A home-help company wants a two-armed mobile robot for trials in its clients' houses. It wipes tables, worktops, shelves and screens while a remote operator watches. The company builds and services its own equipment, so batteries must come out on site with hand tools.

The robot works in furnished rooms on hard, dry, nearly level floors. It must slide sideways along a worktop without turning its body, and must sense how hard each hand presses. Four people carry it over doorsteps with its outer panels off. A person beside it and the operator by radio must each be able to stop it (ISO 13850). After a stop the operator must still see and speak through it.

It runs on the pack that the company already stocks: 28.8 V, 294 Wh, 1.4 kg, 112 × 62 × 127 mm.

The workshop machines, cuts, bends, welds, prints and assembles. Suppliers offer castings, forgings, mouldings, extrusions, pressings, gears, composites, heat treatment, coatings and circuit boards.

| Need | Target or limit |
|---|---|
| Volume | 5 a year |
| Base, with all that is fixed to it | 620 wide × 730 mm long |
| Height when driving | 1,550 mm |
| Mass, outer panels off | 100 kg |
| Points to touch | 700 to 2,200 mm high, 500 mm ahead of the base |
| Load in each hand | 1.6 kg, briefly at full stretch |
| Driving speed | 0.9 m/s |
| Stopping distance | 1 m |
| Running time | 2.5 h at 700 W average |
| Tipping | none with both hands loaded, floor within 0.5° of level |

The designer's answer:

Positions are from the middle of the base: x to the right, y to the rear, z up from the floor.

**Reaching a high shelf from a low robot**

1. *The shoulders must rise.* Each arm is 985 mm from shoulder to tool point, and the head's top stands 240 mm above the shoulders. Under the 1,550 mm limit, fixed shoulders could be 1,310 mm high. At 2,200 mm the hand would reach forward only √(985² − 890²) = 422 mm, so the shoulders would have to hang 78 mm in front of the base.

2. *A folding torso, not a lift column.* A column gives height but cannot move the shoulders back over the wheels. I use five joints: yaw, three pitches, yaw. The 380 mm thigh folds back over the base and the 300 mm trunk comes forward again. The shoulders are then at 1,158 mm; stretched, they reach about 1,690 mm. The links lie side by side so that they can pass.

3. *The torso stands at the front, in a well.* In the middle of the base it would lose 235 mm of reach. From the folded posture the hand would then touch a 700 mm table 432 mm ahead, short of 500. The foot is 110 mm left because the links' side steps then bring the chest back to the centre: −110 + 75 + 55 + 70 − 90 = 0.

**Keeping it upright**

4. *Ballast that also does a job.* The chassis plate is 10 mm steel. Three packs sit at the rear and three at the right, in steel trays, opposite the torso. The rear skirt and hatch are steel too; the front skirt and doors are aluminium.

5. *A safety controller limits the posture.* I estimate that two loaded arms can put the centre of gravity 109 mm outside the left wheels. The width limit allows only 32 mm more base on each side, so a wider base is no cure. The controller works out the point between the shoulders from the torso encoders. Far out, the robot only creeps at 0.1 m/s; full speed is allowed only with the shoulders in a smaller area between the wheels and no higher than 1,310 mm. A tilt sensor slows it on slopes.

**Moving sideways**

6. *Four steered and driven wheels.* Two driven wheels with castors cannot slide sideways. Roller wheels can, with four motors fewer, but their small rollers shake the cameras and collect dirt. With 125 mm tyres, 155 rpm gives 1.01 m/s. The steering motor's 5 N·m through a 20:60 gear pair gives about 14 N·m after losses. With half the robot on one wheel, scrubbing takes about 0.8 × 564 N × 0.01 m = 4.5 N·m. A slip ring over each steering axis keeps the wheel motor's cable from twisting.

**Torso joints with a hole through them**

7. *Two actuator sizes built from gear sets and frameless motors.* This leaves a 12 mm bore for the bus lead. The large motor gives 1.4 N·m × 160 × 0.7 = 157 N·m, the small one 78. The estimated worst loads on the three pitch joints are 256, 171 and 109 N·m, against peaks of 437, 437 and 229. All three exceed the ratings, so such postures must be brief; how long the windings stand them must be worked out, and the drives set to stop and brake the joints by then. The 2 N·m brake holds 2 × 160 = 320 N·m at the output.

8. *Wedge clamps join actuators and links.* A bolt circle would need screw access all round each drum; a clamp needs two M4 screws. At 4 kN each on a 20° wedge, with friction of 0.15, they press the flanges together with about 35 kN. Friction then carries 0.15 × 35,000 × 0.052 = 273 N·m on the large flange. Four 4 mm dowels take the rest up to the drive's peak.

9. *Cast torso links.* Hollow 4 mm walls with side openings suit sand casting with a core; milling would turn most of a block over 500 mm long into chips and need undercuts behind the openings' lips. I estimate 103 MPa at peak drive torque, above the roughly 83 MPa at which A356 yields as cast. The links are therefore treated to T6, which yields at about 165 MPa, before milling.

**Arms that stay light**

10. *Bought ring actuators in thin shells.* Motor, gear, bearing, torque sensor and slip ring come as one unit. At full stretch the shoulder bend carries 1.6 × 9.81 × 0.985 = 15.5 N·m of load and about 17 of arm, 32 against a 35 N·m peak. The shells are investment-cast A356 with walls of 1.5 to 2 mm. Nylon of the same shape would sag about 40 times as much (1.7 against 70 GPa). A six-axis sensor at each wrist measures the pressing force.

**Power, stopping and cables**

11. *Six packs.* 2.5 h × 700 W = 1,750 Wh, or 5.95 packs. Each has its own fuse, regulator and charger.

12. *A stop in two stages.* A button and a radio receiver each open two channels of the safety controller. Wheels and torso ramp down; after 1.5 s their power is cut and their brakes close. Computer, cameras and network have a separate supply and stay on.

13. *Two cable routes up.* The drive bus runs through the torso joints. Chest power, network and USB hang behind the torso in slit conduit, held by open saddles, so no large plug passes through a bore. Flat cables run inside the arms.

**Making five a year**

- Frame plates, skirts, doors and deck: laser cut. Only the skirts are rolled and the trays folded.
- Actuator bodies: turned 7075, with bearing seats and pilots cut in one chucking where the shape allows.
- Fork legs, steering housings, shoulder brackets and tilt bracket: milled 6061.
- White covers, caps and head: printed PA12, which needs no tooling. The base band is split into four bonded segments to fit the printer.
- Bought: motors, gear sets, bearings, arm actuators, drives, computer and cameras.

**Order of assembly and service**

1. Fit posts and wheel modules to the chassis plate; add packs, computer and top plate.
2. Build each torso actuator on the bench. The motor with its wave generator enters the gear last, turned slowly.
3. Clamp the torso together from the pedestal up, threading the bus lead before its plug housings go on.
4. Fit the chest and close the torso's caps, then fit head, arms and the remaining covers. The rear skirt and the band go on earlier, once the first joint is clamped to the pedestal.
5. For service, the right door and the rear hatch free the packs. The deck lifts off after four screws.

**Check against the brief**

- Base: met, 556 × 660 mm including the stop button. When folded, the wiping pad reaches about 400 mm left of centre, so the hand must turn in at narrow doors.
- Height: met in the folded posture, about 1,400 mm. A limit only on where the shoulders stand would let the robot drive with its torso raised, so the safety controller also allows only creeping with the shoulders above 1,550 − 240 = 1,310 mm. Before a drive the computer folds the torso and lowers the hands below the head's top.
- Mass: missed. I estimate 115 kg complete and 12 kg of panels, leaving about 103 kg. The steel ballast is the reason. Before a carry the packs (seven, see running time) must come out too, leaving 103 + 1.4 − 7 × 1.4 = 95 kg, to be weighed with the arms' brakes in place; does the company accept that? The frame also needs four handles.
- Reach: met, 667 mm ahead at 700 mm high and about 760 mm at 2,200 mm.
- Hand load: to be tested; 32 of 35 N·m leaves little. Even an empty level arm exceeds the shoulder's 14 N·m rating, so it must rest often; whether that leaves enough wiping time is still to be worked out. The 160 to 1 shoulder unit may be a special order.
- Speed: met, 1.0 m/s.
- Stopping: 1.0² / (2 × 0.7) = 0.71 m plus reaction time; to be tested.
- Emergency stop: missed for the person beside it. The only button is on the base's back, 470 mm up; ISO 13850 recommends 600 to 1,700 mm, and nobody in front can reach it. A second one must go on the chest. The operator's cameras and speaker stay on, but the neck has no brakes, so the view from a sunken head must be tested.
- Running time: missed. 1,764 / 700 = 2.52 h with new packs leaves under 1% for losses in their regulators, too little. Aged packs will miss it by more. A seventh pack must be added: 7 × 294 / 700 = 2.94 h, to be tested. It needs room opposite the torso, and a fuse, regulator and charger of its own on the power board, and adds 1.4 kg. Seven chargers give 7 × 33.6 × 1.5 = 353 W, so the 336 W charging input must grow too. All seven packs must be replaced before they age to 2.5 / 2.94 = 85% of their capacity, and sooner by the regulators' losses.
- Tipping: to be tested; geometry alone does not prevent it. It depends on the safety controller, whose program is still to be written and tested. I estimate that a wheel lifts at 1.8 m/s² on a level floor. Spring brakes of 3 N·m would give 4 × 3 / 0.0625 / 115 = 1.7, and a slope of 0.5° changes both by 0.09, so the margin would stay small. The wheel motors therefore have 2 N·m brakes: 4 × 2 / 0.0625 / 115 = 1.1 m/s², or 0.45 m to stop.
- Volume: met; no piece needs a moulding tool, if the castings are made from printed patterns.

Other trade-offs: the arms have no brakes and sink slowly after a stop. They could pin someone, and these ring actuators are sold without brakes, so the four from shoulder to elbow in each arm must give way to a type with spring brakes that still yields to a firm push. Its weight must be checked against the 35 N·m peak, and its size against the shells. The wheels have no suspension, so an uneven floor can unload one. Three brakes still give 3 × 2 / 0.0625 / 115 = 0.83 m/s², or 0.6 m to stop, but how far the robot rocks with its arms out must be measured before release.

The model that follows has neither the arms' brakes, the seventh pack, the second stop button nor the handles yet. All four, and the company's answer on carrying, hold up its release.

design.py (build123d, millimetres) builds the pieces and their assembly, and ends with product, the parts list, where each made piece names the folder of its shop programs. Part 1 of 5:

FILE: design.py
import math
from bisect import bisect
from functools import cache
from itertools import accumulate
from types import SimpleNamespace as Sizes

from build123d import *


# ---------------------------------------------------------------- axes
TRACK, WHEELBASE, WHEEL_R = 400, 474, 62.5  # as far out as the wheels can swivel inside the skirt
# The chassis is steel, and the packs in their steel trays, the steel rear skirt and the computer lie opposite the torso.
# The safety controller works out the point between the shoulders from the torso's encoders, and stops the robot if it leaves its envelope. Both envelopes hold for any pose of two loaded arms.
# Working, x -280 to 180 and y -450 to 280: the centre of gravity stays 50 inside the wheels, and these only creep, at 0.1 m/s.
# Driving, x -70 to 30, y -230 to 80 and z up to 1310: it stays 90 inside, so a wheel would lift at 1.8 m/s2; the stop's ramp is 0.7, and the spring brakes give 1.1.
# On a slope of 1 degree the tilt sensor holds the robot to creeping, and at 3 it stops it.
TORSO_X, TORSO_Y, TORSO_Z = -110, -235, 460  # output face of torso 1
LOWER_RISE, THIGH, TRUNK, UPPER_RISE = 216, 380, 300, 176  # from axis to axis, or to a yaw flange
LOWER_OFFSET, LINK_OFFSET = 75, 70  # from a pitch flange to the middle of its link's tube
LARGE_SPAN, SMALL_SPAN = 60, 55  # torso actuators, from flange to flange
THIGH_SLOPE, TRUNK_SLOPE = -1.5, 32
LOBE_X = 90  # torso 5 stands under the chest's right lobe
CHEST_FLANGE_H, CHEST_PLATE_T = 28, 12
SHOULDER_X, SHOULDER_Z = 252, 62  # from the top of the chest plate
SHOULDER_LINK, UPPER_LINK, FOREARM, ELBOW_OFFSET, WRIST_LINK, TOOL_POINT = 119, 205, 207, 10, 104, 160
ARM_DROOP, FOREARM_LEAN = 11, 20
WRIST_TOE, WRIST_BEND = {-1: 5, 1: 8}, {-1: 72, 1: 66}
PAN_Z, NECK_LINK, NECK_OFFSET, HEAD_PITCH = 79, 96, 30, 30

EX, EY, EZ = Vector(1, 0, 0), Vector(0, 1, 0), Vector(0, 0, 1)


def frame(origin, x, z):
    return Plane(origin, x_dir=x, z_dir=z).location


def turned(v, about, angle):
    return v.rotate(Axis((0, 0, 0), about), angle)


# A torso link's frame: origin in its first pitch flange, X along its tube, Z from that flange into the link.
THIGH_WAY, TRUNK_WAY = turned(EY, EX, THIGH_SLOPE), turned(-EY, EX, -TRUNK_SLOPE)
HIP = Vector(TORSO_X + LOWER_OFFSET, TORSO_Y, TORSO_Z + LOWER_RISE)
KNEE = HIP + THIGH_WAY * THIGH
WAIST = KNEE + TRUNK_WAY * TRUNK
CHEST_FOOT = WAIST + EX * (SMALL_SPAN + LINK_OFFSET) + EZ * (UPPER_RISE + SMALL_SPAN)
AT_LOWER_ELBOW = frame(HIP, -EZ, -EX)
AT_THIGH = frame(HIP + EX * LARGE_SPAN, THIGH_WAY, EX)
AT_TRUNK = frame(KNEE, TRUNK_WAY, -EX)
AT_UPPER_ELBOW = frame(WAIST + EX * SMALL_SPAN, EZ, EX)
CHEST = CHEST_FOOT + Vector(-LOBE_X, 0, CHEST_FLANGE_H + CHEST_PLATE_T)
AT_CHEST = Pos(CHEST)
AT_NECK = frame(CHEST + EZ * PAN_Z, EZ, EX)
AT_HEAD = Pos(CHEST + EZ * (PAN_Z + NECK_LINK)) * Rot(HEAD_PITCH, 0, 0)


def arm_frames(side):
    """Six shells and the tool. A shell's X runs from its roll joint to its bend axis, and Z along that axis into its cup."""
    out = EX * side
    upper, fore = turned(EY, EX, -ARM_DROOP), turned(-EZ, EX, -FOREARM_LEAN)
    up = EX.cross(upper)
    shoulder = CHEST + out * SHOULDER_X + EZ * SHOULDER_Z
    middle = shoulder + upper * UPPER_LINK
    cuff = middle + upper * UPPER_LINK - out * ELBOW_OFFSET + fore * FOREARM
    pin = turned(-out, fore, -side * WRIST_TOE[side])
    tool = turned(fore, pin, side * WRIST_BEND[side])
    flange = cuff + (fore + tool) * WRIST_LINK
    return [frame(shoulder - out * SHOULDER_LINK, out, up), frame(middle, -upper, -up), frame(middle, upper, out),
            frame(cuff, -fore, -out), frame(cuff, fore, pin), frame(flange, -tool, -pin), frame(flange, pin * -side, tool)]


# ---------------------------------------------------------------- holes
PITCH = {2.5: 0.45, 3: 0.5, 4: 0.7, 5: 0.8, 6: 1, 8: 1.25}
CLEAR = {2.5: 2.9, 3: 3.4, 4: 4.5, 5: 5.5, 6: 6.6, 8: 9}
SLIP, FLANGE_SLIP = 0.015, 0.06  # off the radius of a pilot, and of a large one that enters a milled bore
DOWEL_SLIP = 4.05  # a pair of dowels is pressed into one piece and slips into holes of this size in the other
BOARD_T, BOARD_CORNER, BOARD_PILLAR = 1.6, 3, 10
BOND, TIGHT, SQUEEZE = 0.03, 0.005, 0.3  # on a radius: a glue line, the oversize of a bearing's journal, and what rubber is pressed in


def holes(kind, d, depth, spots, along=-EZ, bore=None, sink=None):
    """Like holes. kind: drill, tap or ream, with "blind" before it if it ends in the metal; bore: a counterbore's diameter and depth; sink: a countersink's diameter."""
    return [Sizes(kind=kind.split()[-1], blind="blind" in kind, d=d, depth=depth, at=Vector(p), along=Vector(along), bore=bore, sink=sink) for p in spots]


def ring(r, count, z=0, start=0):
    return [turned(EX * r, EZ, start + 360 * k / count) + EZ * z for k in range(count)]


def corners(x, y, z=0, middle=(0, 0)):
    return [Vector(middle[0] + a * x, middle[1] + b * y, z) for a in (-1, 1) for b in (-1, 1)]


def level(spots, z):
    return [Vector(*tuple(p)[:2], z) for p in spots]


def radial(kind, d, depth, r, count, z, start=0, **head):
    return [h for p in ring(r, count, z, start) for h in holes(kind, d, depth, [p], (EZ * z - p).normalized(), **head)]


def pilot_drill(h):
    """Diameter and depth of the drill that goes first."""
    if h.kind == "tap":
        return round(h.d - PITCH[h.d], 2), h.depth + 2.5 * PITCH[h.d] * h.blind
    return (h.d - 0.1, h.depth + h.blind) if h.kind == "ream" else (h.d, h.depth)


def socket(by, at, out, row, size):
    return Sizes(by=by, at=Vector(at), out=out, row=row, size=size)


def boxed(size, sockets, screw=3, ears=2):
    """A bought box that stands on z = 0, screwed down through a foot at each end."""
    x = size[0] / 2 + 5
    return Sizes(size=size, sockets=sockets, screw=screw, feet=holes("drill", CLEAR[screw], 2, corners(x, size[1] / 2 - 50, 2) if ears == 4 else [(-x, 0, 2), (x, 0, 2)]))


def carried(at, spots):
    """Listed holes, moved to another frame."""
    return [Sizes(**{**vars(h), "at": (at * Pos(h.at)).position, "along": (at * Pos(h.along)).position - at.position}) for h in spots]


def under(at, spots, z):
    """Where listed holes fall on a level plate."""
    return level([h.at for h in carried(at, spots)], z)


FLIP = Rot(180, 0, 0)
BUS_PLUG, RJ45, USB_A, USB_C, XT60, SMALL_SOCKET = "Micro-Fit 2x6", (16, 15, 2), (16, 8, 1), (10, 5, 1), (17, 10, 3), (9, 6, 3)
BUS_PINS = ("BUS", "BUS", "LOGIC", "HALT", "TX+", "RX+", "GND", "GND", "STO", "SCREEN", "TX-", "RX-")  # at a drive
FEED_PINS = ("BUS", "BUS", "LOGIC", "HALT", "GND", "GND", "STO")  # at the power board
SAFETY_PINS = ("LOGIC", "GND", "START", "HALT", "STO", "RUN2", "RUN3", "RUN4", "MIRROR", "SENSE", "ENABLE")


# ---------------------------------------------------------------- base covers
BASE_W, BASE_L, BASE_R, DECK_Z, BAND_Z = 556, 630, 90, 540, 386
BAND_WALL, BAND_HEM, RIM_W, LEDGE_W, DECK_T = 3, 2, 10, 24, 4
NOTCH_R, NOTCH_Z, NOTCH_CORNER, LINER_T = 86, 446, 22, 2
SKIRT_INSET, SKIRT_T, SKIRT_Z, SKIRT_TOP = 3, 2, 30, BAND_Z - 1  # the lower edge
DOOR_W, DOOR_GAP = 320, 1  # a door in each side for batteries and wheel drives
HATCH_X, HATCH_W, HATCH_TOP, HATCH_LAP = 25, 200, 232, 14  # the opening for the rear batteries, and how far its hatch overlaps it
HATCH_SPOTS = corners(HATCH_W / 2 + HATCH_LAP / 2, 80, 0, (HATCH_X, 140))
CLINCH_HOLE = 5.4
EDGE_BREAK = 0.3  # on the cut edges of skirts, doors and chassis plate
BAND_SEGMENTS = {"Front left band": (-1, -1), "Front right band": (1, -1), "Rear left band": (-1, 1), "Rear right band": (1, 1)}
FRONT_SEAM_X = -96  # four bonded segments fit the printer
BAND_FEET = corners(244, 205)
# The deck covers the supply, so it takes a key to open: four screws through the band's sides hold lugs that are bonded under it
LUG_W, LUG_H, LUG_T, LUG_FOOT, LUG_SCREW = 30, 16, 9, 24, 10
AT_LUGS = [Pos(p) * Rot(0, 0, 180 * (p.X < 0)) for p in corners(BASE_W / 2 - LEDGE_W, 175, DECK_Z - DECK_T)]  # x points outward from the ledge's edge
LUG_INSERT = holes("drill", 5, LUG_T, [(0, 0, -LUG_SCREW)], -EX)
DECK_SCREW = holes("drill", CLEAR[4], LEDGE_W, [(LEDGE_W, 0, -LUG_SCREW)], -EX, bore=(7.6, LEDGE_W - 6))
PANEL_Z, PANEL_DEPTH = 470, 36
PANEL_X = {"Stop button": (40, 22.3), "Key switch": (105, 22.3), "Charge socket": (155, 16.3)}  # place and hole in the band's back
AT_BASE_SADDLE = frame((-70, TORSO_Y + NOTCH_R + 10, DECK_Z - 13), EX, EY)  # the hanging cable rises through the deck behind the well

# ---------------------------------------------------------------- wheel module: origin on the floor under the steering axis
TYRE_W, TYRE_GRIP, RIM_R, RIM_LIP, WHEEL_BOLTS = 36, 0.3, 50, 2, 15.75  # the wheel's own z runs along its axle toward the motor
HUB_FACE, HUB_T, HUB_WALL, MOTOR_FLANGE, MOTOR_END = -46, 6, 4, 8, 56  # the hub is dished over the gearhead
LEG_X, LEG_T, LEG_R, LEG_TOP_W, GEARHEAD_R, GEARHEAD_BOLTS, LEG_WINDOW_R, LEG_WINDOW_Z = 22, 14, 45, 56, 32, 38, 12, 152
CROWN_Z0, CROWN_R, SLEW_Z, SLEW_W, SLEW_BORE, SLEW_R, SLEW_INNER, SLEW_OUTER, STEER_BORE = 174, 46, 186, 15, 17.5, 47.5, 22.5, 41.5, 12
CHASSIS_Z, PLATE_T, TOP_Z = 209, 10, 370  # upper faces of the two frame plates
GEAR_MODULE, GEAR_TEETH, PINION_TEETH, GEAR_Z, GEAR_W, BACKLASH = 1.5, 60, 20, 212, 10, 0.06
PINION_X, STEER_SHAFT_R, STEER_FLAT = GEAR_MODULE * (GEAR_TEETH + PINION_TEETH) / 2, 4, 3
HOUSING_TOP, HOUSING_ROOF, HOUSING_R, HOUSING_WALL, STEER_PILOT, HOME_R = 238, 6, (59, 33), 10, 12.5, 36
AT_AXLE = frame((0, 0, WHEEL_R), EY, EX)
RIM_HALF, DISH_R = TYRE_W / 2 + RIM_LIP, GEARHEAD_R + 2
WHEEL_HUB_SECTION = [(10, HUB_FACE - HUB_T, 0.5), (DISH_R + HUB_WALL, HUB_FACE - HUB_T, 3), (DISH_R + HUB_WALL, -RIM_HALF, 1), (RIM_R + RIM_LIP, -RIM_HALF, 0.8), (RIM_R + RIM_LIP, -TYRE_W / 2), (RIM_R, -TYRE_W / 2),
                     (RIM_R, TYRE_W / 2), (RIM_R + RIM_LIP, TYRE_W / 2), (RIM_R + RIM_LIP, RIM_HALF, 0.8), (RIM_R - HUB_WALL, RIM_HALF, 0.5), (RIM_R - HUB_WALL, HUB_T - RIM_HALF, 2), (DISH_R, HUB_T - RIM_HALF, 1),
                     (DISH_R, HUB_FACE, 1), (10, HUB_FACE, 0.5)]
WHEEL_HUB_HOLES = holes("drill", CLEAR[5], HUB_T, ring(WHEEL_BOLTS, 4, HUB_FACE - HUB_T), EZ)  # flange ISO 9409-1-31.5-4-M5
WHEEL_FLANGE_TAPS = holes("blind tap", 5, 9, ring(WHEEL_BOLTS, 4, HUB_FACE), EZ)
GEARHEAD_TAPS = holes("tap", 5, MOTOR_FLANGE, ring(GEARHEAD_BOLTS, 4, LEG_X + LEG_T, 45), EZ)
GEARHEAD_SCREWS = holes("drill", CLEAR[5], LEG_T, ring(GEARHEAD_BOLTS, 4, LEG_X, 45), EZ)  # driven from outside, before the wheel goes on
LEG_WINDOW = holes("drill", 2 * LEG_WINDOW_R, LEG_T, [(0, LEG_WINDOW_Z - WHEEL_R, LEG_X + LEG_T)], sink=2 * LEG_WINDOW_R + 2)
LEG_SCREWS = holes("drill", CLEAR[6], SLEW_Z - CROWN_Z0, [(LEG_X + LEG_T / 2, y, SLEW_Z) for y in (-21, 21)], bore=(10.5, 8.2))
LEG_DOWELS = holes("blind ream", 4, 5.2, [(LEG_X + LEG_T / 2, y, CROWN_Z0) for y in (-11, 11)], EZ)
LEG_TOP_HOLES = carried(AT_AXLE.inverse(), holes("blind tap", 6, 14, under(Pos(), LEG_SCREWS, CROWN_Z0)) + holes("blind ream", DOWEL_SLIP, 5.2, under(Pos(), LEG_DOWELS, CROWN_Z0)))
CROWN_SECTION = [(STEER_BORE, CROWN_Z0, 3), (CROWN_R, CROWN_Z0, 0.5), (CROWN_R, SLEW_Z - 2, 0.5), (29, SLEW_Z - 2), (29, SLEW_Z), (SLEW_BORE - SLIP, SLEW_Z), (SLEW_BORE - SLIP, SLEW_Z + 4, 0.5), (STEER_BORE, SLEW_Z + 4, 1)]
CROWN_SCREWS = holes("drill", CLEAR[4], SLEW_Z - CROWN_Z0, ring(SLEW_INNER, 4, CROWN_Z0, 45), EZ, bore=(8, 6.5))
SLEW_SCREWS = holes("drill", CLEAR[4], SLEW_W, ring(SLEW_OUTER, 8, 0, 22.5), EZ, bore=(8, 4.4))
SLEW_TAPS = holes("tap", 4, SLEW_W, ring(SLEW_INNER, 8), EZ)
GEAR_SECTION = [(STEER_BORE, SLEW_Z + SLEW_W - 4, 1), (SLEW_BORE - SLIP, SLEW_Z + SLEW_W - 4, 0.5), (SLEW_BORE - SLIP, SLEW_Z + SLEW_W), (29, SLEW_Z + SLEW_W, 0.3), (29, GEAR_Z, 1),
                (GEAR_MODULE * (GEAR_TEETH / 2 + 1), GEAR_Z), (GEAR_MODULE * (GEAR_TEETH / 2 + 1), GEAR_Z + GEAR_W), (STEER_BORE, GEAR_Z + GEAR_W, 2)]
GEAR_SCREWS = holes("drill", CLEAR[4], GEAR_Z + GEAR_W - SLEW_Z - SLEW_W, ring(SLEW_INNER, 4, GEAR_Z + GEAR_W), bore=(8, 7.5))
GEAR_MARK = holes("drill", 5, GEAR_W, [(HOME_R, 0, GEAR_Z + GEAR_W)])  # the home switch finds this hole, to zero the motor's multi-turn absolute encoder
PINION_SECTION = [(STEER_SHAFT_R, GEAR_Z - 0.5, 0.3), (GEAR_MODULE * (PINION_TEETH / 2 + 1), GEAR_Z - 0.5), (GEAR_MODULE * (PINION_TEETH / 2 + 1), GEAR_Z + GEAR_W + 0.5), (10, GEAR_Z + GEAR_W + 0.5, 1),
                  (10, GEAR_Z + GEAR_W + 9, 0.5), (STEER_SHAFT_R, GEAR_Z + GEAR_W + 9, 0.5)]
PINION_TAP = radial("tap", 4, 6.8, 10, 1, GEAR_Z + GEAR_W + 4.7)
HOUSING_SCREWS = holes("drill", CLEAR[4], HOUSING_TOP - CHASSIS_Z, [*(turned(EX * 54, EZ, a) + EZ * HOUSING_TOP for a in (-75, 75, 180)), (PINION_X + 28, 0, HOUSING_TOP)])
HOUSING_DOWELS = holes("blind ream", 4, 5.2, [turned(EX * 54, EZ, a) + EZ * CHASSIS_Z for a in (-100, 100)], EZ)
STEER_MOTOR_SCREWS = holes("drill", CLEAR[4], HOUSING_ROOF, [p + EX * PINION_X for p in ring(17.5, 4, HOUSING_TOP - HOUSING_ROOF, 45)], EZ)
STEER_MOTOR_TAPS = holes("blind tap", 4, 8, ring(17.5, 4, HOUSING_TOP, 45), EZ)
KEY_ANGLE = 3.5 * 360 / PINION_TEETH  # the pinion's set screw faces the hole for its key
KEY_HOLE = carried(Pos(PINION_X, 0, 0), radial("drill", 5, HOUSING_WALL + 0.5, HOUSING_R[1], 1, PINION_TAP[0].at.Z, KEY_ANGLE))
HOME_HOLE = holes("drill", 4.1, HOUSING_ROOF, [(0, -HOME_R, HOUSING_TOP)])
# A slip ring on the housing's roof takes the wheel motor's circuits over the steering axis, so no cable twists. A rubber bush in the gear's bore turns its rotor and forgives misalignment.
CAPSULE_R, CAPSULE_H, CAPSULE_PILOT, CAPSULE_FLANGE_R, CAPSULE_FLANGE_T, CAPSULE_ROTOR, BUSH_L = 15, 56, 4, 24, 3, 6, 10
CAPSULE_SCREWS = holes("drill", CLEAR[3], CAPSULE_FLANGE_T, ring(20, 3, HOUSING_TOP + CAPSULE_FLANGE_T, 15))
CAPSULE_TAPS = holes("tap", 3, HOUSING_ROOF, under(Pos(), CAPSULE_SCREWS, HOUSING_TOP - HOUSING_ROOF), EZ)
BUSH_Z = GEAR_Z + GEAR_W - 2 - BUSH_L
CAPSULE_LEADS = {"rotor": socket("lead", (0, 0, BUSH_Z), -EZ, EY, None), "stator": socket("lead", ring(CAPSULE_R, 1, HOUSING_TOP + CAPSULE_H - 8, -45)[0], turned(EX, EZ, -45), EZ, None)}
WHEEL_PLUG, WHEEL_SOCKET, STEER_PLUG, STEER_SOCKET = "Micro-Fit 2x5", (18, 9, 4), "Micro-Fit 2x4", (15, 9, 4)
WHEEL_MOTOR_SOCKET = {"motor": socket(WHEEL_PLUG, (0, GEARHEAD_R + 3, MOTOR_END - 6), EY, EX, WHEEL_SOCKET)}
STEER_MOTOR_SOCKET = {"motor": socket(STEER_PLUG, (0, 23.5, HOUSING_TOP + 82), EY, EX, STEER_SOCKET)}
HOME_SOCKET = {"lead": socket("lead", (0, 0, GEAR_Z + GEAR_W + 27.5), EZ, EX, None)}
MODULES = {f"{end} {side}": (Pos(x * TRACK / 2, y * WHEELBASE / 2, 0) * Rot(0, 0, -90 * y), Pos(x * TRACK / 2, y * WHEELBASE / 2, 0) * Rot(0, 0, 90 + 90 * x))
           for side, x in (("left", -1), ("right", 1)) for end, y in (("front", -1), ("rear", 1))}  # places of housing and fork

# ---------------------------------------------------------------- frame, supply and control
POST_R, POST_L, POST_HOLE = 10, TOP_Z - PLATE_T - CHASSIS_Z, 7.5
POSTS = [(-25, -285), (-25, -185), (TORSO_X, -150), (-158, -296), (110, -290), (-151, 297), (151, 297), *corners(261, 122)]
DECK_POSTS, BUFFER_H, BUFFER_STUD = [(15, -126), (0, 150)], DECK_Z - DECK_T - TOP_Z - POST_L, 10
POST_SECTION = [(0, 0), (POST_R, 0, 0.5), (POST_R, POST_L, 0.5), (0, POST_L)]
POST_TAPS = holes("blind tap", 6, 13, [(0, 0, 0)], EZ) + holes("blind tap", 6, 13, [(0, 0, POST_L)])
AT_PEDESTAL, PEDESTAL_R, PEDESTAL_FOOT, PEDESTAL_PILOT = Pos(TORSO_X, TORSO_Y, TOP_Z), 72, 8, 52
PEDESTAL_HOLES = holes("drill", CLEAR[6], PEDESTAL_FOOT, ring(64, 8, PEDESTAL_FOOT, 22.5))
PACK, PACK_Z = (112, 62, 127), 62  # battery BB-2590
PACK_SOCKET = {"power": socket("MR30", (-33, 0, PACK[2] + 3), EZ, EY, (14, 7, 3))}
TRAY_T, TRAY_BEND, TRAY_L, TRAY_HALF, TRAY_FLANGE, STRAP_Z, STRAP_W = 2, 2, PACK[0], 95.5, 24, 115, 25
TRAY_HOLES = holes("drill", CLEAR[5], TRAY_T, corners(35, TRAY_HALF + 15, CHASSIS_Z - PLATE_T - TRAY_T), EZ)
AT_TRAYS = {"rear": Pos(HATCH_X, 244, 0) * Rot(0, 0, -90), "right": Pos(205, 60, 0)}
COMPUTER = boxed((230, 300, 140), {**{f"lan {k}": socket("RJ45", (x, 130, 142), EZ, EX, RJ45) for k, x in enumerate((-70, -45, -20, 5))}, "usb": socket("USB-A", (30, 130, 141), EZ, EX, USB_A),
                                   "power": socket("XT60", (70, 130, 143), EZ, EX, XT60), "packs": socket("JST PH 3", (48, 116, 143), EZ, EX, SMALL_SOCKET)}, 4, 4)
WHEEL_DRIVE = boxed((100, 60, 28), {"wheel": socket(WHEEL_PLUG, (-36, -34, 16), -EY, EX, WHEEL_SOCKET), "steer": socket(STEER_PLUG, (36, -34, 16), -EY, EX, STEER_SOCKET),
                                    "home": socket("JST GH 3", (-16, -33, 22), -EY, EX, SMALL_SOCKET), "in": socket(BUS_PLUG, (-22, 8, 32), EZ, EX, (21, 9, 4)), "out": socket(BUS_PLUG, (22, 8, 32), EZ, EX, (21, 9, 4))})
CONVERTER = boxed((110, 70, 32), {"in": socket("XT60", (25, -38, 18), -EY, EX, XT60), "out": socket("XT60", (-10, -38, 18), -EY, EX, XT60),
                                  "enable": socket("JST PH 2", (45, -5, 35), EZ, EX, SMALL_SOCKET)})
CHOPPER = boxed((110, 60, 40), {"rail": socket("XT60", (-38, -15, 43), EZ, EX, XT60)})
RADIO = boxed((70, 50, 24), {"stop": socket("JST XH 6", (-20, -15, 27), EZ, EX, (19, 7, 3))})
SAFETY = boxed((100, 60, 24), {"board": socket("Micro-Fit 2x6", (30, -15, 28), EZ, EX, (21, 9, 4)), "button": socket("JST XH 4", (30, 15, 27), EZ, EX, (14, 7, 3)),
                               "radio": socket("JST XH 6", (-10, 15, 27), EZ, EX, (19, 7, 3)), "tilt": socket("JST PH 4", (-36, 15, 27), EZ, EX, (12, 6, 3)),
                               "in": socket("RJ45", (-6, -15, 26), EZ, EX, RJ45), "out": socket("RJ45", (-33, -15, 26), EZ, EX, RJ45)})
TILT_SENSOR = boxed((40, 24, 16), {"safety": socket("JST PH 4", (-10, 0, 19), EZ, EX, (12, 6, 3))})
# The router and its aerials stand above all metal, behind the nylon band; its service socket looks out through the band's back.
ROUTER_BOSS = 6
ROUTER = boxed((90, 70, 26), {"computer": socket("RJ45", (25, 15, 28), EZ, EX, RJ45), "chest": socket("RJ45", (-5, 15, 28), EZ, EX, RJ45), "power": socket("JST XH 2", (-30, 15, 29), EZ, EX, SMALL_SOCKET),
                              "service": socket("RJ45", (0, 0, -ROUTER_BOSS - BAND_WALL), -EZ, EX, (*RJ45[:2], ROUTER_BOSS + BAND_WALL))})
AT_ROUTER = frame((-120, BASE_L / 2 - BAND_WALL - ROUTER_BOSS, PANEL_Z), EX, -EY)
ROUTER_INSERTS = holes("drill", 4, ROUTER_BOSS, under(Pos(), ROUTER.feet, 0))
AT_COMPUTER = Pos(12, 105, CHASSIS_Z)
TOP_UNITS = {"Converter": (Pos(185, 225, TOP_Z) * Rot(0, 0, -90), CONVERTER), "Brake chopper": (Pos(190, 122, TOP_Z), CHOPPER),
             "Radio stop": (Pos(-185, 245, TOP_Z), RADIO), "Tilt sensor": (Pos(-190, 286, TOP_Z), TILT_SENSOR), "Safety controller": (Pos(-195, 160, TOP_Z), SAFETY)}
AT_WHEEL_DRIVE = Pos(167, 0, TOP_Z - PLATE_T) * Rot(0, 0, 90) * FLIP  # in a steering housing's frame
POWER_BOARD, AT_POWER_BOARD = (220, 200), Pos(0, -5, TOP_Z + BOARD_PILLAR)
POWER_BOARD_HOLES = holes("drill", 3.2, BOARD_T, [(x, y, BOARD_T) for x in (-104, 0, 104) for y in (-94, 0, 94)])
PACK_ROWS = (20, 46, 72)
# Pin 1 and turn of each socket: packs, charging, the packs' data, key, safety controller, chest logic, computer, fans, drive buses, converter, brake chopper, the converter's enable, router.
POWER_SOCKETS = {**{f"J{1 + k + 3 * (side > 0)}": (side * 96.5, y + 3.5 * side, -90 * side) for side in (-1, 1) for k, y in enumerate(PACK_ROWS)}, "J7": (91, 95, 180), "J8": (18, 94, 0), "J9": (39, 94, 0),
                 "J10": (-36, 62, 0), "J11": (-12, 42, 0), "J12": (91, -8, 180), "J13": (-37, 94, 0), "J14": (-24, 94, 0), "J15": (-96, -72, 0), "J16": (82, -72, 0), "J17": (-64, -84, 0),
                 "J18": (81, -92, 180), "J19": (91, -37, 180), "J20": (55, 94, 0), "J21": (-84, 94, 0)}
FAN_W, FAN_T, GUARD_T, FAN_HOLES = 80, 25, 1.6, corners(35.75, 35.75)  # 71.5 square
FAN_TAPS = holes("tap", 4, FAN_T, level(FAN_HOLES, SKIRT_T), EZ)
AT_FANS = [frame((x, BASE_L / 2 - SKIRT_INSET, 290), EX, -EY) for x in (-50, 50)]  # on the skirt's outside, looking in
AT_HATCH = frame((0, BASE_L / 2 - SKIRT_INSET, 0), EX, -EY)
HOSE_R, SADDLE_L, SADDLE_H, SADDLE_SCREW = 6.5, 14, 16, 14  # clamps the hanging cable's 14 mm slit conduit
SADDLE_HOLES = holes("drill", CLEAR[4], SADDLE_H, [(x, 0, SADDLE_H) for x in (-SADDLE_SCREW, SADDLE_SCREW)], bore=(8, 6))
SADDLE_INSERTS = holes("drill", 5, 8, under(Pos(), SADDLE_HOLES, 0))
FRAME_W, FRAME_R = BASE_W - 2 * (SKIRT_INSET + SKIRT_T), BASE_R - SKIRT_INSET - SKIRT_T
SKIRT_SPOTS = [(170, CHASSIS_Z - PLATE_T / 2), (170, TOP_Z - PLATE_T / 2), (215, CHASSIS_Z - PLATE_T / 2)]  # y and z on each side of a half
DOOR_SPOTS = [(145, top - PLATE_T / 2) for top in (CHASSIS_Z, TOP_Z)]
DOOR_SCREWS = holes("drill", CLEAR[4], SKIRT_T, [(end * y, z, SKIRT_T) for y, z in DOOR_SPOTS for end in (-1, 1)])
SKIRT_SCREWS = [h for side in (-1, 1) for h in holes("drill", CLEAR[4], SKIRT_T, [(side * (FRAME_W / 2 + SKIRT_T), y, z) for y, z in SKIRT_SPOTS], EX * -side)]


def edge_taps(top):
    return [h for side in (-1, 1) for h in holes("blind tap", 4, 8, [(side * FRAME_W / 2, end * y, z) for y, z in SKIRT_SPOTS + DOOR_SPOTS for end in (-1, 1) if 0 < top - z < PLATE_T], EX * -side)]


# A frame plate: its upper face, windows (x, y, width, length, corner radius) and holes.
CHASSIS = Sizes(top=CHASSIS_Z, windows=[(172, 60, 36, 160, 8), (HATCH_X, 277, 160, 36, 8), (12, 45, 190, 320, 20), (-182, 0, 110, 220, 20), (65, -205, 120, 120, 15), (-90, -228, 80, 100, 15),
                                        *((*tuple(at.position)[:2], 68, 68, 34) for at, _ in MODULES.values())],
                holes=holes("drill", POST_HOLE, PLATE_T, level(POSTS, CHASSIS_Z)) + holes("tap", 5, PLATE_T, [p for at in AT_TRAYS.values() for p in under(at, TRAY_HOLES, CHASSIS_Z)])
                + holes("tap", 4, PLATE_T, under(AT_COMPUTER, COMPUTER.feet, CHASSIS_Z) + [p for at, _ in MODULES.values() for p in under(at, SLEW_SCREWS + HOUSING_SCREWS, CHASSIS_Z)])
                + holes("ream", DOWEL_SLIP, PLATE_T, [p for at, _ in MODULES.values() for p in under(at, HOUSING_DOWELS, CHASSIS_Z)]))
TOP = Sizes(top=TOP_Z, windows=[*((x, 0, 105, 48, 10) for x in (-180, 180)), (12, 248, 210, 72, 10), (-55, -148, 26, 26, 13), (110, -200, 190, 110, 20),
                                (TORSO_X, TORSO_Y, 2 * PEDESTAL_PILOT, 2 * PEDESTAL_PILOT, PEDESTAL_PILOT)],
            holes=holes("drill", CLEAR[6], PLATE_T, level(POSTS + DECK_POSTS, TOP_Z)) + holes("tap", 6, PLATE_T, under(AT_PEDESTAL, PEDESTAL_HOLES, TOP_Z)) + holes("tap", 4, PLATE_T, level(BAND_FEET, TOP_Z))
            + holes("tap", 3, PLATE_T, under(AT_POWER_BOARD, POWER_BOARD_HOLES, TOP_Z) + [p for at, unit in TOP_UNITS.values() for p in under(at, unit.feet, TOP_Z)]
                    + [p for at, _ in MODULES.values() for p in under(at * AT_WHEEL_DRIVE, WHEEL_DRIVE.feet, TOP_Z)]))
VENTS = [(at.position.X + k * 9, at.position.Z, 5, 2 * round(math.sqrt(37 ** 2 - (k * 9) ** 2))) for at in AT_FANS for k in range(-3, 4)]  # slots: x, z, width, height
BAND_SCREWS = holes("drill", CLEAR[4], SKIRT_TOP + 40 - TOP_Z, level(BAND_FEET, SKIRT_TOP + 40), bore=(9, SKIRT_TOP + 35 - TOP_Z))


# ---------------------------------------------------------------- torso actuators: z = 0 is the output flange, the motor lies toward +z
GROOVE_DEPTH, GROOVE_W, V_DEPTH, LIP_T, PILOT_H = 8, 9, 2.5, 4, 4
V_SLOPE = math.tan(math.radians(20))  # on this wedge a clamp's two screws, at 4 kN each, draw the flanges together with 35 kN
V_LAND = LIP_T - V_DEPTH * V_SLOPE
CLAMP_W, CLAMP_PROUD, CLAMP_GAP, CLAMP_SCREW_IN, CLAMP_SEAT = 17, 2, 0.5, 1.5, 9
KEEPER_T, KEEPER_W, KEEPER_ANGLE, KEEPER_Z = 1.2, 16, 4.5, 5.6  # a strap with two screws keeps the halves of a small clamp paired
ROLLER_Z, ROLLER_W, NOSE_Z, CARRIER_Z, SPLINE_Z = 10, 8, 5, 23.5, 35
BELL_Z, BELL_T, BALL_W, WINDING_H = 87.5, 9, 7, 5
WAVE_H, WAVE_W, WAVE_T, WAVE_SET = 2, 3.5, 0.45, 0.2  # the rear bearing's wave spring: fitted height, its strip's width and thickness, and how far it is drawn into its seats
REAR_BALL_Z = BELL_Z - WAVE_H
BRAKE_Z, BRAKE_FLANGE, BRAKE_H, PILLAR_R, PILLAR_H = BELL_Z + BELL_T, 3, 14, 27, 20
DRIVE_Z = BRAKE_Z + BRAKE_FLANGE + PILLAR_H
SHAFT_BORE, SHAFT_NOSE, SHAFT_TAIL, SHAFT_FLAT = 8.75, 15, 12.5, 11.8  # radii
SHAFT_TOP, FLAT_Z, FLAT_ANGLE = DRIVE_Z - 5, BRAKE_Z + 1, 60  # the flat lies between two pillars, where a key reaches its set screw
GUIDE_R, GUIDE_W, GUIDE_Z = 10.5, 4, SHAFT_TOP - 9  # bearing 6702, pressed into the shaft, centres the cable tube, which slides in it
BRAKE_BORE, BRAKE_HUB_R, BRAKE_HUB_L, BRAKE_HUB_FLATS, BRAKE_PLAY = 15.5, 15.1, 10, 28, 0.05
ENCODER_Z, ENCODER_T, MOTOR_RING, OUTPUT_RING = DRIVE_Z - 3.5, 2, (16, 21), (7, 14)  # both rings lie on shoulders, 0.5 under their readers
FRONT_SEAT, REAR_SEAT, WAVE_SCREW_R = 21, 18.5, 12  # bearings 6806 and 6805, pressed onto the shaft; the front one is bonded in its seat, the rear one floats
TUBE_R, TUBE_END, TUBE_BORE, TUBE_PRESS = 8, 7.5, 6, 0.015  # radii; its long narrow gap in the shaft holds back the grease
TUBE_Z, TUBE_STEPS, TUBE_TOP = 16.5, (32, GUIDE_Z - 2), DRIVE_Z + 1.5  # its first shoulder stops on the cup washer
MOUTH_Z, MOUTH_TOP, MOUTH_R, MOUTH_BLEND, MOUTH_FLATS, MOUTH_FLAT_H = ENCODER_Z + ENCODER_T, TUBE_TOP + 3, 9.4, 2, 17, 2.5
MOUTH_THREAD, MOUTH_PITCH, MOUTH_RELIEF = OUTPUT_RING[0], 0.5, (TUBE_TOP - 0.5, TUBE_TOP + 0.7)  # M14 x 0.5
HUB_BORE = TUBE_R + BOND
LEAD_HOLE, LEAD_BORE = 6.5, 4  # the stator's leads pass the end bell in a bush


def actuator_size(**given):
    s = Sizes(**given)
    s.root, s.spline_top, s.boss_z = s.r - GROOVE_DEPTH, SPLINE_Z + s.spline_w, SPLINE_Z - s.cup_l
    s.rim, s.race, s.nose_thread, s.hub_thread = s.root + V_DEPTH, s.roller + ROLLER_W, s.roller - 0.5, s.roller + 14
    s.stack_z, s.can, s.lead_r = BELL_Z - WINDING_H - 2 - s.stack, s.neck - 0.3, (s.stator + s.air_gap) / 2 - 0.5
    s.washer_z = s.boss_z + s.boss_h
    return s


# Gear sets of size 32 and 25, 160 to 1
LARGE = actuator_size(name="Large", r=63.5, span=LARGE_SPAN, neck=45.5, spline=55, spline_w=14, spline_bolts=50, spline_screw=(5, 25), spline_hole=5.3, cup=40.4, cup_l=23.8, boss=26, boss_h=6.8, boss_bore=13,
                      boss_bolts=20, boss_screw=8, roller=45, stator=42.5, air_gap=31.5, rotor=25.5, stack=13, rated=157, peak=437, speed=50)
SMALL = actuator_size(name="Small", r=54, span=SMALL_SPAN, neck=33.5, spline=42.5, spline_w=10, spline_bolts=37.5, spline_screw=(4, 20), spline_hole=CLEAR[4], cup=31.5, cup_l=21.8, boss=20, boss_h=5.3, boss_bore=10,
                      boss_bolts=15, boss_screw=6, roller=35, stator=30, air_gap=21.5, rotor=16.5, stack=18, rated=78, peak=229, speed=50)
WASHER_T, TORSO_RATIO, HUB_PITCH, NOSE_PITCH = 3, 160, 1, 0.75
SPLINE_SCREWS = 16  # as the catalogue's circular splines have them: M5 in size 32, M4 in size 25


def v_flange(s, z=0, sense=1, land=V_LAND):
    """From the mating face at z over the rim and down into the clamp's groove. An actuator's lip is a wedge; a link's is square, with a land of LIP_T."""
    return [(r, z + sense * h) for r, h in ((s.rim, 0), (s.rim, land), (s.root, LIP_T), (s.root, GROOVE_W))]


def flange_dowels(s, z=0, sense=1, slip=False):
    """Four pins clock a clamped flange and back up its friction. They are pressed into the actuator and slip into the link."""
    return holes("blind ream", 4.1 if slip else 4, 4.2, ring(s.root - 3.7, 4, z, 45), EZ * sense)


def spline_ring(s, z):
    return ring(s.spline_bolts, SPLINE_SCREWS, z, 180 / SPLINE_SCREWS)


def hub_section(s):
    top = ROLLER_Z + ROLLER_W - 0.5
    return [(HUB_BORE, -PILOT_H, 0.5), (s.neck - FLANGE_SLIP, -PILOT_H, 0.8), (s.neck - FLANGE_SLIP, 0), *v_flange(s), (s.hub_thread, GROOVE_W, 0.7), (s.hub_thread, top, 0.7), (s.race, top, 0.5), (s.race, ROLLER_Z),
            (s.roller + 5.3, ROLLER_Z), (s.roller + 4, ROLLER_Z - 1.3), (s.roller + 4, NOSE_Z - 1), (s.boss_bore - 1, NOSE_Z - 1, 0.5), (s.boss_bore - 1, NOSE_Z - 3.5), (HUB_BORE, NOSE_Z - 3.5)]


def hub_taps(s):
    return holes("tap", s.boss_screw, NOSE_Z - 1 + PILOT_H, ring(s.boss_bolts, 8, -PILOT_H), EZ)


def cup_spacer_section(s):
    return [(HUB_BORE, NOSE_Z - 3), (s.boss_bore - 1 - SLIP, NOSE_Z - 3, 0.4), (s.boss_bore - 1 - SLIP, NOSE_Z - 1), (s.boss, NOSE_Z - 1, 0.4), (s.boss, s.boss_z, 0.4), (s.boss_bore - SLIP, s.boss_z),
            (s.boss_bore - SLIP, s.boss_z + 2, 0.4), (HUB_BORE, s.boss_z + 2)]


def boss_holes(s, top, depth):
    return holes("drill", CLEAR[s.boss_screw], depth, ring(s.boss_bolts, 8, top))


def cup_washer_section(s):
    z = s.washer_z
    return [(TUBE_END, z - 2, 0.5), (s.boss_bore - SLIP, z - 2, 0.4), (s.boss_bore - SLIP, z), (s.boss + 1, z, 0.6), (s.boss + 1, z + WASHER_T, 0.3), (TUBE_R + 1.6, z + WASHER_T),
            (TUBE_R + 1.6, TUBE_STEPS[0], 0.3), (TUBE_END, TUBE_STEPS[0], 0.15)]


def ring_nut_section(s):
    lip, top = ROLLER_Z + ROLLER_W, CARRIER_Z - 0.5
    return [(s.hub_thread, GROOVE_W), (s.r, GROOVE_W, 0.5), (s.r, top, 0.5), (s.roller + 5.5, top, 0.4), (s.roller + 5.5, lip), (s.hub_thread + 0.3, lip), (s.hub_thread + 0.3, lip - 2), (s.hub_thread, lip - 2)]


def ring_nut_holes(s):
    return radial("blind drill", 2.5, 2, s.r, 2, ROLLER_Z + ROLLER_W + 2.3, 60)  # for a hook spanner


def lock_ring_section(s):
    return [(s.nose_thread, NOSE_Z), (s.roller + 3.3, NOSE_Z, 0.3), (s.roller + 3.3, ROLLER_Z, 0.3), (s.nose_thread, ROLLER_Z)]


def lock_ring_holes(s):
    return holes("blind drill", 1.6, 2.5, ring(s.roller + 1.35, 2, NOSE_Z), EZ)  # for a pin spanner


def carrier_section(s):
    bore, lip, top = s.cup + 0.8, ROLLER_Z + ROLLER_W, SPLINE_Z + PILOT_H
    return [(bore, NOSE_Z, 0.3), (s.nose_thread, NOSE_Z, 0.5), (s.nose_thread, ROLLER_Z - 1.2), (s.nose_thread - 0.6, ROLLER_Z - 1.2), (s.nose_thread - 0.6, ROLLER_Z + 0.3), (s.roller, ROLLER_Z + 0.3, 0.3),
            (s.roller, lip), (s.roller + 2.5, lip, 0.4), (s.roller + 2.5, CARRIER_Z), (s.r, CARRIER_Z, 0.5), (s.r, top, 0.3), (s.spline, top, 0.5), (s.spline, SPLINE_Z), (bore, SPLINE_Z)]


def carrier_taps(s):
    return holes("blind tap", s.spline_screw[0], 7.3, spline_ring(s, SPLINE_Z))


def motor_housing_section(s):
    z, front, back = s.spline_top, SPLINE_Z + PILOT_H + 0.3, BELL_Z + BALL_W
    return [(s.spline, front, 0.5), (s.r, front, 0.3), (s.r, s.span - GROOVE_W), *v_flange(s, s.span, -1)[::-1], (s.neck - FLANGE_SLIP, s.span), (s.neck - FLANGE_SLIP, s.span + PILOT_H - 0.5), (s.can, s.span + PILOT_H),
            (s.can, back, 0.3), (s.stator + BOND, back, 0.5), (s.stator + BOND, s.stack_z), (s.stator - 1.2, s.stack_z), (s.stator - 1.2, z + 4 + BALL_W), (FRONT_SEAT + SLIP, z + 4 + BALL_W, 0.5), (FRONT_SEAT + SLIP, z + 4),
            (FRONT_SEAT - 1.5, z + 4), (FRONT_SEAT - 1.5, z + 2), (s.cup + 1, z + 2), (s.cup + 1, z), (s.spline, z)]


def spline_screws(s):
    """The counterbores reach to the pilot, and leave more room round each head than the hole leaves round its shank."""
    return holes("drill", s.spline_hole, s.span - s.spline_top, spline_ring(s, s.span), bore=(2 * (s.spline_bolts - s.neck), s.span - (SPLINE_Z - 6 + s.spline_screw[1])))


def can_screws(s):
    return radial("drill", CLEAR[3], s.can - s.stator + 0.2, s.can, 3, BELL_Z + 3, CAN_SCREW_ANGLE, sink=6.9)


def bell_section(s):
    back = BELL_Z + BALL_W
    return [(REAR_SEAT + SLIP, REAR_BALL_Z, 0.5), (REAR_SEAT + 2.5, REAR_BALL_Z, 0.3), (REAR_SEAT + 2.5, BELL_Z), (s.stator, BELL_Z, 0.5), (s.stator, back), (s.can, back), (s.can, BRAKE_Z, 0.5),
            (REAR_SEAT - 2.5, BRAKE_Z), (REAR_SEAT - 2.5, back), (REAR_SEAT + SLIP, back)]


def bell_holes(s):
    return holes("tap", 3, BELL_T, ring(PILLAR_R, 3, BRAKE_Z)) + holes("drill", LEAD_HOLE, BELL_T, [(-s.lead_r, 0, BRAKE_Z)])


def bell_side_taps(s):
    return radial("blind tap", 3, 7, s.stator, 3, BELL_Z + 3, CAN_SCREW_ANGLE)


def rotor_shaft_section(s):
    z, top = s.spline_top, s.stack_z + s.stack + 1
    return [(SHAFT_BORE, z - 2), (SHAFT_NOSE + TIGHT, z - 2, 0.4), (SHAFT_NOSE + TIGHT, z + 4 + BALL_W), (SHAFT_NOSE + 1.5, z + 4 + BALL_W), (SHAFT_NOSE + 1.5, s.stack_z - 4), (s.rotor + 2, s.stack_z - 4), (s.rotor + 2, s.stack_z - 1),
            (s.rotor - BOND, s.stack_z - 1), (s.rotor - BOND, top, 0.5), (SHAFT_TAIL + 1.5, top), (SHAFT_TAIL + 1.5, REAR_BALL_Z), (SHAFT_TAIL + TIGHT, REAR_BALL_Z), (SHAFT_TAIL + TIGHT, BRAKE_Z - 3), (SHAFT_TAIL - SLIP, BRAKE_Z - 2),
            (SHAFT_TAIL - SLIP, SHAFT_TOP, 0.3), (GUIDE_R - TIGHT, SHAFT_TOP, 0.4), (GUIDE_R - TIGHT, GUIDE_Z), (GUIDE_R - 0.9, GUIDE_Z), (GUIDE_R - 0.9, GUIDE_Z - 1), (SHAFT_BORE, GUIDE_Z - 1)]


def rotor_shaft_taps(s):
    return holes("blind tap", 3, 5, ring(WAVE_SCREW_R, 4, s.spline_top - 2), EZ)


def clamp_section(s):
    half, out, lip = CLAMP_W / 2, s.r + CLAMP_PROUD, s.root + 0.5
    return [(lip, -half), (out, -half, 1), (out, half, 1), (lip, half), (lip, LIP_T - 0.5 * V_SLOPE), (s.rim + 0.3, V_LAND - 0.3 * V_SLOPE), (s.rim + 0.3, -LIP_T), (lip, -LIP_T)]


def clamp_tap(s):
    return holes("blind tap", 4, 7.6, [(CLAMP_SCREW_IN - s.r, CLAMP_GAP, 0)], EY)


def clamp_screw(s):
    return holes("drill", 4.3, 32 - CLAMP_GAP, [(s.r - CLAMP_SCREW_IN, 32, 0)], -EY, bore=(7.5, 32 - CLAMP_SEAT))


def keeper_holes(kind, d, depth, r, far_end):
    """One at the counterbored end of a clamp's half, and one at a tapped end that lies at the angle far_end."""
    return [h for angle, z in ((KEEPER_ANGLE, -KEEPER_Z), (far_end - KEEPER_ANGLE, KEEPER_Z)) for h in radial(kind, d, depth, SMALL.r + CLAMP_PROUD + r, 1, z, angle)]


KEEPER_TAPS, KEEPER_SCREWS = keeper_holes("blind tap", 3, 5.6, 0, 180), keeper_holes("drill", CLEAR[3], KEEPER_T + 0.2, KEEPER_T, 0)
PEDESTAL_H = TORSO_Z - LARGE_SPAN - TOP_Z
PEDESTAL_SECTION = [(LARGE.neck, -PILOT_H, 0.5), (PEDESTAL_PILOT - FLANGE_SLIP, -PILOT_H, 0.8), (PEDESTAL_PILOT - FLANGE_SLIP, 0), (PEDESTAL_R, 0, 0.5), (PEDESTAL_R, PEDESTAL_FOOT, 0.5), (LARGE.rim, PEDESTAL_FOOT),
                    (LARGE.rim, PEDESTAL_H - GROOVE_W), *v_flange(LARGE, PEDESTAL_H, -1, LIP_T)[::-1], (LARGE.neck, PEDESTAL_H, 0.8)]
CLAMP_ACCESS = holes("drill", 8, NOTCH_R, [(TORSO_X - LARGE.r + CLAMP_SCREW_IN, TORSO_Y + NOTCH_R + 10, TORSO_Z)], -EY)  # from under the deck a driver reaches the rear screw of the clamp in the well

TUBE_SECTION = [(TUBE_BORE, TUBE_Z, 0.3), (TUBE_END + TUBE_PRESS, TUBE_Z, 0.3), (TUBE_END + TUBE_PRESS, TUBE_STEPS[0]), *((TUBE_R - SLIP, z) for z in TUBE_STEPS), (TUBE_END - SLIP, TUBE_STEPS[1]),
                (TUBE_END - SLIP, ENCODER_Z, 0.1), (MOUTH_THREAD - SLIP, ENCODER_Z), (MOUTH_THREAD - SLIP, TUBE_TOP, 0.35), (TUBE_BORE, TUBE_TOP, 0.3)]
MOUTH_SECTION = [(MOUTH_THREAD, MOUTH_Z), (MOUTH_R, MOUTH_Z, 0.3), (MOUTH_R, MOUTH_TOP, 0.3), (TUBE_BORE, MOUTH_TOP), (TUBE_BORE, MOUTH_RELIEF[1]),
                 *((MOUTH_THREAD + 0.15, z) for z in MOUTH_RELIEF[::-1]), (MOUTH_THREAD, MOUTH_RELIEF[0])]
# The encoder hub stops on the shaft's end; its set screw bears on the flat.
ENCODER_HUB_R, ENCODER_HUB_Z, ENCODER_FLANGE_Z = 14.7, BRAKE_Z + BRAKE_HUB_L + 0.5, BRAKE_Z + BRAKE_H + 0.5
ENCODER_HUB_SECTION = [(SHAFT_TAIL, ENCODER_HUB_Z, 0.4), (ENCODER_HUB_R, ENCODER_HUB_Z, 0.4), (ENCODER_HUB_R, ENCODER_FLANGE_Z), (MOTOR_RING[1], ENCODER_FLANGE_Z, 0.3), (MOTOR_RING[1], ENCODER_Z, 0.3),
                       (MOTOR_RING[0] - SLIP, ENCODER_Z), (MOTOR_RING[0] - SLIP, ENCODER_Z + 1.7, 0.3), (ENCODER_HUB_R, ENCODER_Z + 1.7), (ENCODER_HUB_R, SHAFT_TOP + 1), (GUIDE_R, SHAFT_TOP + 1), (GUIDE_R, SHAFT_TOP),
                       (SHAFT_TAIL, SHAFT_TOP)]
ENCODER_HUB_TAP = radial("tap", 2.5, MOTOR_RING[1] - GUIDE_R + 0.2, MOTOR_RING[1], 1, (ENCODER_FLANGE_Z + ENCODER_Z) / 2)
CAN_SCREW_ANGLE = 30
BRAKE_HOLES = holes("drill", CLEAR[3], BRAKE_FLANGE, ring(PILLAR_R, 3, BRAKE_Z + BRAKE_FLANGE))
BRAKE_WAY = holes("drill", 6, BRAKE_FLANGE, [(-26.5, 0, BRAKE_Z + BRAKE_FLANGE)])  # for the stator's leads
RING_DRIVE_HOLES = holes("drill", 3.2, BOARD_T, ring(PILLAR_R, 3, DRIVE_Z + BOARD_T))
BUS_SOCKET = (21, 8, 9)
RING_DRIVE_SOCKETS = {"in": socket(BUS_PLUG, ring(23, 1, DRIVE_Z + BOARD_T + 9, 52)[0], EZ, turned(EY, EZ, 52), BUS_SOCKET),
                      "out": socket(BUS_PLUG, ring(23, 1, DRIVE_Z + BOARD_T + 9, -52)[0], EZ, turned(EY, EZ, -52), BUS_SOCKET),
                      "motor": socket("MR30", (-27.5, 0, DRIVE_Z - 2), -EZ, EY, (15, 6, 2)),
                      "brake": socket("JST GH 2", ring(PILLAR_R, 1, DRIVE_Z - 3, 60)[0], -EZ, turned(EY, EZ, 60), (6, 5, 3))}

# ---------------------------------------------------------------- torso links and their caps
LINK_WALL, FLANGE_T, TUBE_UNDER, TAPER_L = 4, 14, 1.5, 110
CAP_SLANT, CAP_SEAT, CAP_H, CAP_WALL, CAP_LIP, BOSS_L = 22, 66, 33, 2.5, 7, 11  # the seat crosses the pitch axis CAP_SEAT from the flange
TRUNK_LIP = 14  # the trunk's tube is open under its caps for most of its length, and this wider lip carries its torsion
CAP_NOTCH, CAP_FLOOR = 6.4, 10  # each screw lies in a notch in the cap's side
CAP_LAND = 1  # the rim stands square on its seat, so the tip ends in no feather edge
AT_CAP = Pos(0, 0, CAP_SEAT) * Rot(0, -CAP_SLANT, 0)
THICK_TUBE, THIN_TUBE = LARGE.r - TUBE_UNDER, SMALL.r - TUBE_UNDER
# A head is a drum and the tube that leaves it, which tapers from the first radius to the second.
ELBOW_HEAD = Sizes(cap="Elbow cap", size=LARGE, offset=LOWER_OFFSET, tube=(THICK_TUBE, THICK_TUBE))
LARGE_HEAD = Sizes(cap="Large cap", size=LARGE, offset=LINK_OFFSET, tube=(THICK_TUBE, THIN_TUBE))
SMALL_HEAD = Sizes(cap="Small cap", size=SMALL, offset=LINK_OFFSET, tube=(THIN_TUBE, THIN_TUBE))


def link_size(length, first, second=None, lip=CAP_LIP):
    """A link with two heads, or an elbow with one head and a yaw flange."""
    far = Pos(length, 0, 0) * Rot(0, 0, 180) if second else frame((length, 0, first.offset), EZ, -EX)
    return Sizes(length=length, offset=first.offset, lip=lip, elbow=not second, heads=[(first, Pos())] + [(second, far)] * bool(second), flanges=[(first.size, Pos()), ((second or first).size, far)])


LOWER_ELBOW, THIGH_LINK = link_size(LOWER_RISE, ELBOW_HEAD), link_size(THIGH, LARGE_HEAD, LARGE_HEAD)
TRUNK_LINK, UPPER_ELBOW = link_size(TRUNK, LARGE_HEAD, SMALL_HEAD, TRUNK_LIP), link_size(UPPER_RISE, SMALL_HEAD)
PLUG_WAY = turned(EY, EX, 20)  # a screw closes a vent in the upper elbow's front
ELBOW_PLUG = holes("tap", 3, LINK_WALL + 0.2, [Vector(UPPER_RISE - 45, 0, LINK_OFFSET) + PLUG_WAY * THIN_TUBE], -PLUG_WAY)
THIGH_BOSS_R, THIGH_BOSS_H = 22, 9
AT_THIGH_SADDLE = frame((220, 0, LINK_OFFSET - THIN_TUBE - 2), EY, -EZ)  # on a boss on the thigh's inner side, a saddle leads the hanging cable along the link
THIGH_SADDLE_TAPS = holes("tap", 4, THIGH_BOSS_H, under(Pos(), SADDLE_HOLES, 0))
SLANT_COS, SLANT_TAN = math.cos(math.radians(CAP_SLANT)), math.tan(math.radians(CAP_SLANT))


def egg(head, height, inset=0):
    """Half of the outline in which a plane, height above the cap's seat, cuts drum and tube: from the tip to the blunt end."""
    r, taper = head.size.r, (head.tube[0] - head.tube[1]) / TAPER_L
    tip, seat_tip = ((head.offset + head.tube[0] - CAP_SEAT - h / SLANT_COS) / (SLANT_TAN + taper) for h in (height, 0))
    points = []
    for k in range(13):
        u, v = math.cos(k * math.pi / 12), math.sin(k * math.pi / 12)
        x = u * seat_tip
        on_seat = math.sqrt(max(r * r - x * x, (head.tube[0] - taper * x) ** 2 - (CAP_SEAT + x * SLANT_TAN - head.offset) ** 2, 0)) if 0 < k < 6 else r * v
        wide = on_seat + (r * v - on_seat) * height / CAP_H
        points.append((u * (tip - 2 * inset if k < 6 else r - inset) / SLANT_COS + height * SLANT_TAN, wide * (r - inset) / r))
    return points


def cap_spots(head):
    return [(egg(head, 0, 9)[k][0], side * egg(head, 0, 9)[k][1]) for k in (3, 8) for side in (-1, 1)]


def cap_taps(head):
    return holes("blind tap", 3, 7, level(cap_spots(head), 0))


def cap_screws(head):
    return holes("drill", CLEAR[3], CAP_FLOOR, level(cap_spots(head), CAP_FLOOR))


def at_pad(head):
    """A flat inside the tube, under the cap, for a cable tie's mount."""
    return Pos(TAPER_L - 10, 0, head.offset - head.tube[1] + LINK_WALL + 1.5)


def flange_bore(s):
    return [(0, -1), (s.neck + 0.8, -1), (s.neck + 0.8, 0), (s.neck, 0.8), (s.neck, FLANGE_T + 1), (0, FLANGE_T + 1)]


# ---------------------------------------------------------------- arms and neck; each half of an actuator stands on +z from its joint plane
# taps: radial holes in each half; screws: the angles of those that are used, which a driver reaches beside the next link
BIG = Sizes(name="Large", ring="Large", seat=37.25, can=30, skin=41.5, taps=6, screws=range(30, 360, 60), rated=12, peak=30, speed=36)
SHOULDER = Sizes(**{**vars(BIG), "name": "Shoulder", "rated": 14, "peak": 35, "speed": 30})
LITTLE = Sizes(name="Small", ring="Small", seat=29, can=21, skin=33, taps=8, screws=(67.5, 157.5, -157.5, -67.5), rated=3.6, peak=7, speed=48)
SEAT_L, CAN_L, CUFF_L, CUFF_GAP, CUFF_WALL, CUFF_PLAY = 13, 22, 14, 0.5, 3, 0.15
CUFF_SCREW_Z, CUFF_LEAD, CUFF_LEDGE = 7, 0.8, 2.5
UPPER_SKIN, FOREARM_SKIN, WRIST_SKIN = 1.7, 2, 1.5  # walls of the shells
RING_W, RING_T, RING_GRIP, RING_ROOM = 26, 1.6, 0.3, 2
FLAT_SOCKET = {"bus": socket("FFC 20", (-4, 0, CAN_L + 1.5), EX, EY, (14, 3, 6))}
AT_ROLL = frame((0, 0, 0), EZ, EX)
# Rows of a shell: x, half width, underside, top, fullness, height of the widest line. The last lies on the bend axis. sections: how many the loft takes along them.
SHOULDER_SHELL = Sizes(name="Shoulder shell", wall=UPPER_SKIN, play=SLIP, roll=BIG, bend=BIG, length=SHOULDER_LINK, offset=0, sections=36, rows=[
    (CUFF_L, 41.5, -41.5, 41.5, 2, 0), (24, 41, -40, 41.5, 2, 1), (36, 39, -27, 41.5, 2.1, 8), (48, 36, -9, 41, 2.2, 17), (60, 34, 4, 41, 2.4, 23), (75, 35, 9, 42, 2.6, 24), (97, 40, 4, 43, 2.8, 21),
    (SHOULDER_LINK, 41.5, -6, 44, 2.8, 20)])
UPPER_SHELL = Sizes(name="Upper arm shell", wall=UPPER_SKIN, play=SLIP, roll=BIG, bend=BIG, length=UPPER_LINK, offset=0, sections=26, rows=[
    (CUFF_L, 41.5, -41.5, 41.5, 2, 0), (30, 41, -39, 41.5, 2, 1), (70, 36, -20, 41, 2.1, 11), (110, 32, 1, 40, 2.3, 21), (145, 32, 10, 41, 2.5, 25), (165, 36, 10, 42, 2.7, 24), (185, 40, 3, 43, 2.8, 21),
    (UPPER_LINK, 41.5, -6, 44, 2.8, 20)])
FOREARM_SHELL = Sizes(name="Forearm shell", wall=FOREARM_SKIN, play=SLIP, roll=LITTLE, bend=BIG, length=FOREARM, offset=-ELBOW_OFFSET, sections=26, rows=[
    (CUFF_L, 33, -33, 33, 2, 0), (30, 32, -29, 32, 2, 1), (72, 28, -15, 27, 2.1, 6), (120, 27, -1, 26, 2.3, 12), (155, 33, 4, 29, 2.5, 15), (185, 40, -5, 32, 2.7, 11), (FOREARM, 41.5, -16, 33, 2.7, 10)])
WRIST_SHELL = Sizes(name="Wrist shell", wall=WRIST_SKIN, play=SLIP, roll=LITTLE, bend=LITTLE, length=WRIST_LINK, offset=0, sections=26, rows=[
    (CUFF_L, 33, -33, 33, 2, 0), (27, 32, -31, 32, 2, 0), (41, 29, -20, 29, 2.1, 5), (52, 26, -4, 30, 2.2, 13), (64, 26, 8, 32, 2.4, 20), (82, 31, 5, 36, 2.6, 20), (WRIST_LINK, 33.5, -6, 37, 2.6, 19)])
NECK_SHELL = Sizes(name="Neck shell", wall=WRIST_SKIN, play=CUFF_PLAY, roll=LITTLE, bend=LITTLE, length=NECK_LINK, offset=NECK_OFFSET, sections=26, rows=[
    (CUFF_L, 33, -33, 33, 2, 0), (25, 32, -31, 37, 2, 2), (35, 29, -20, 46, 2.1, 12), (44, 27, 2, 55, 2.2, 28), (53, 26, 26, 61, 2.3, 43), (64, 27, 37, 65, 2.4, 50), (80, 32, 33, 66, 2.6, 50), (NECK_LINK, 33.5, 24, 67, 2.6, 49)])
ARM_SHELLS = (SHOULDER_SHELL, UPPER_SHELL, UPPER_SHELL, FOREARM_SHELL, WRIST_SHELL, WRIST_SHELL)
ROLL_RANGE = (-9972, 9972)  # the controller allows 27.7 turns each way
ARM_PAYLOAD = 1.6


def at_cup(shell):
    return frame((shell.length, 0, shell.offset), -EX, EZ)


def cuff_screws(a, turn=0):
    return [h for angle in a.screws for h in radial("drill", CLEAR[3], CUFF_WALL + 0.5, a.seat + CUFF_WALL, 1, CUFF_SCREW_Z, angle + turn, sink=6.9)]
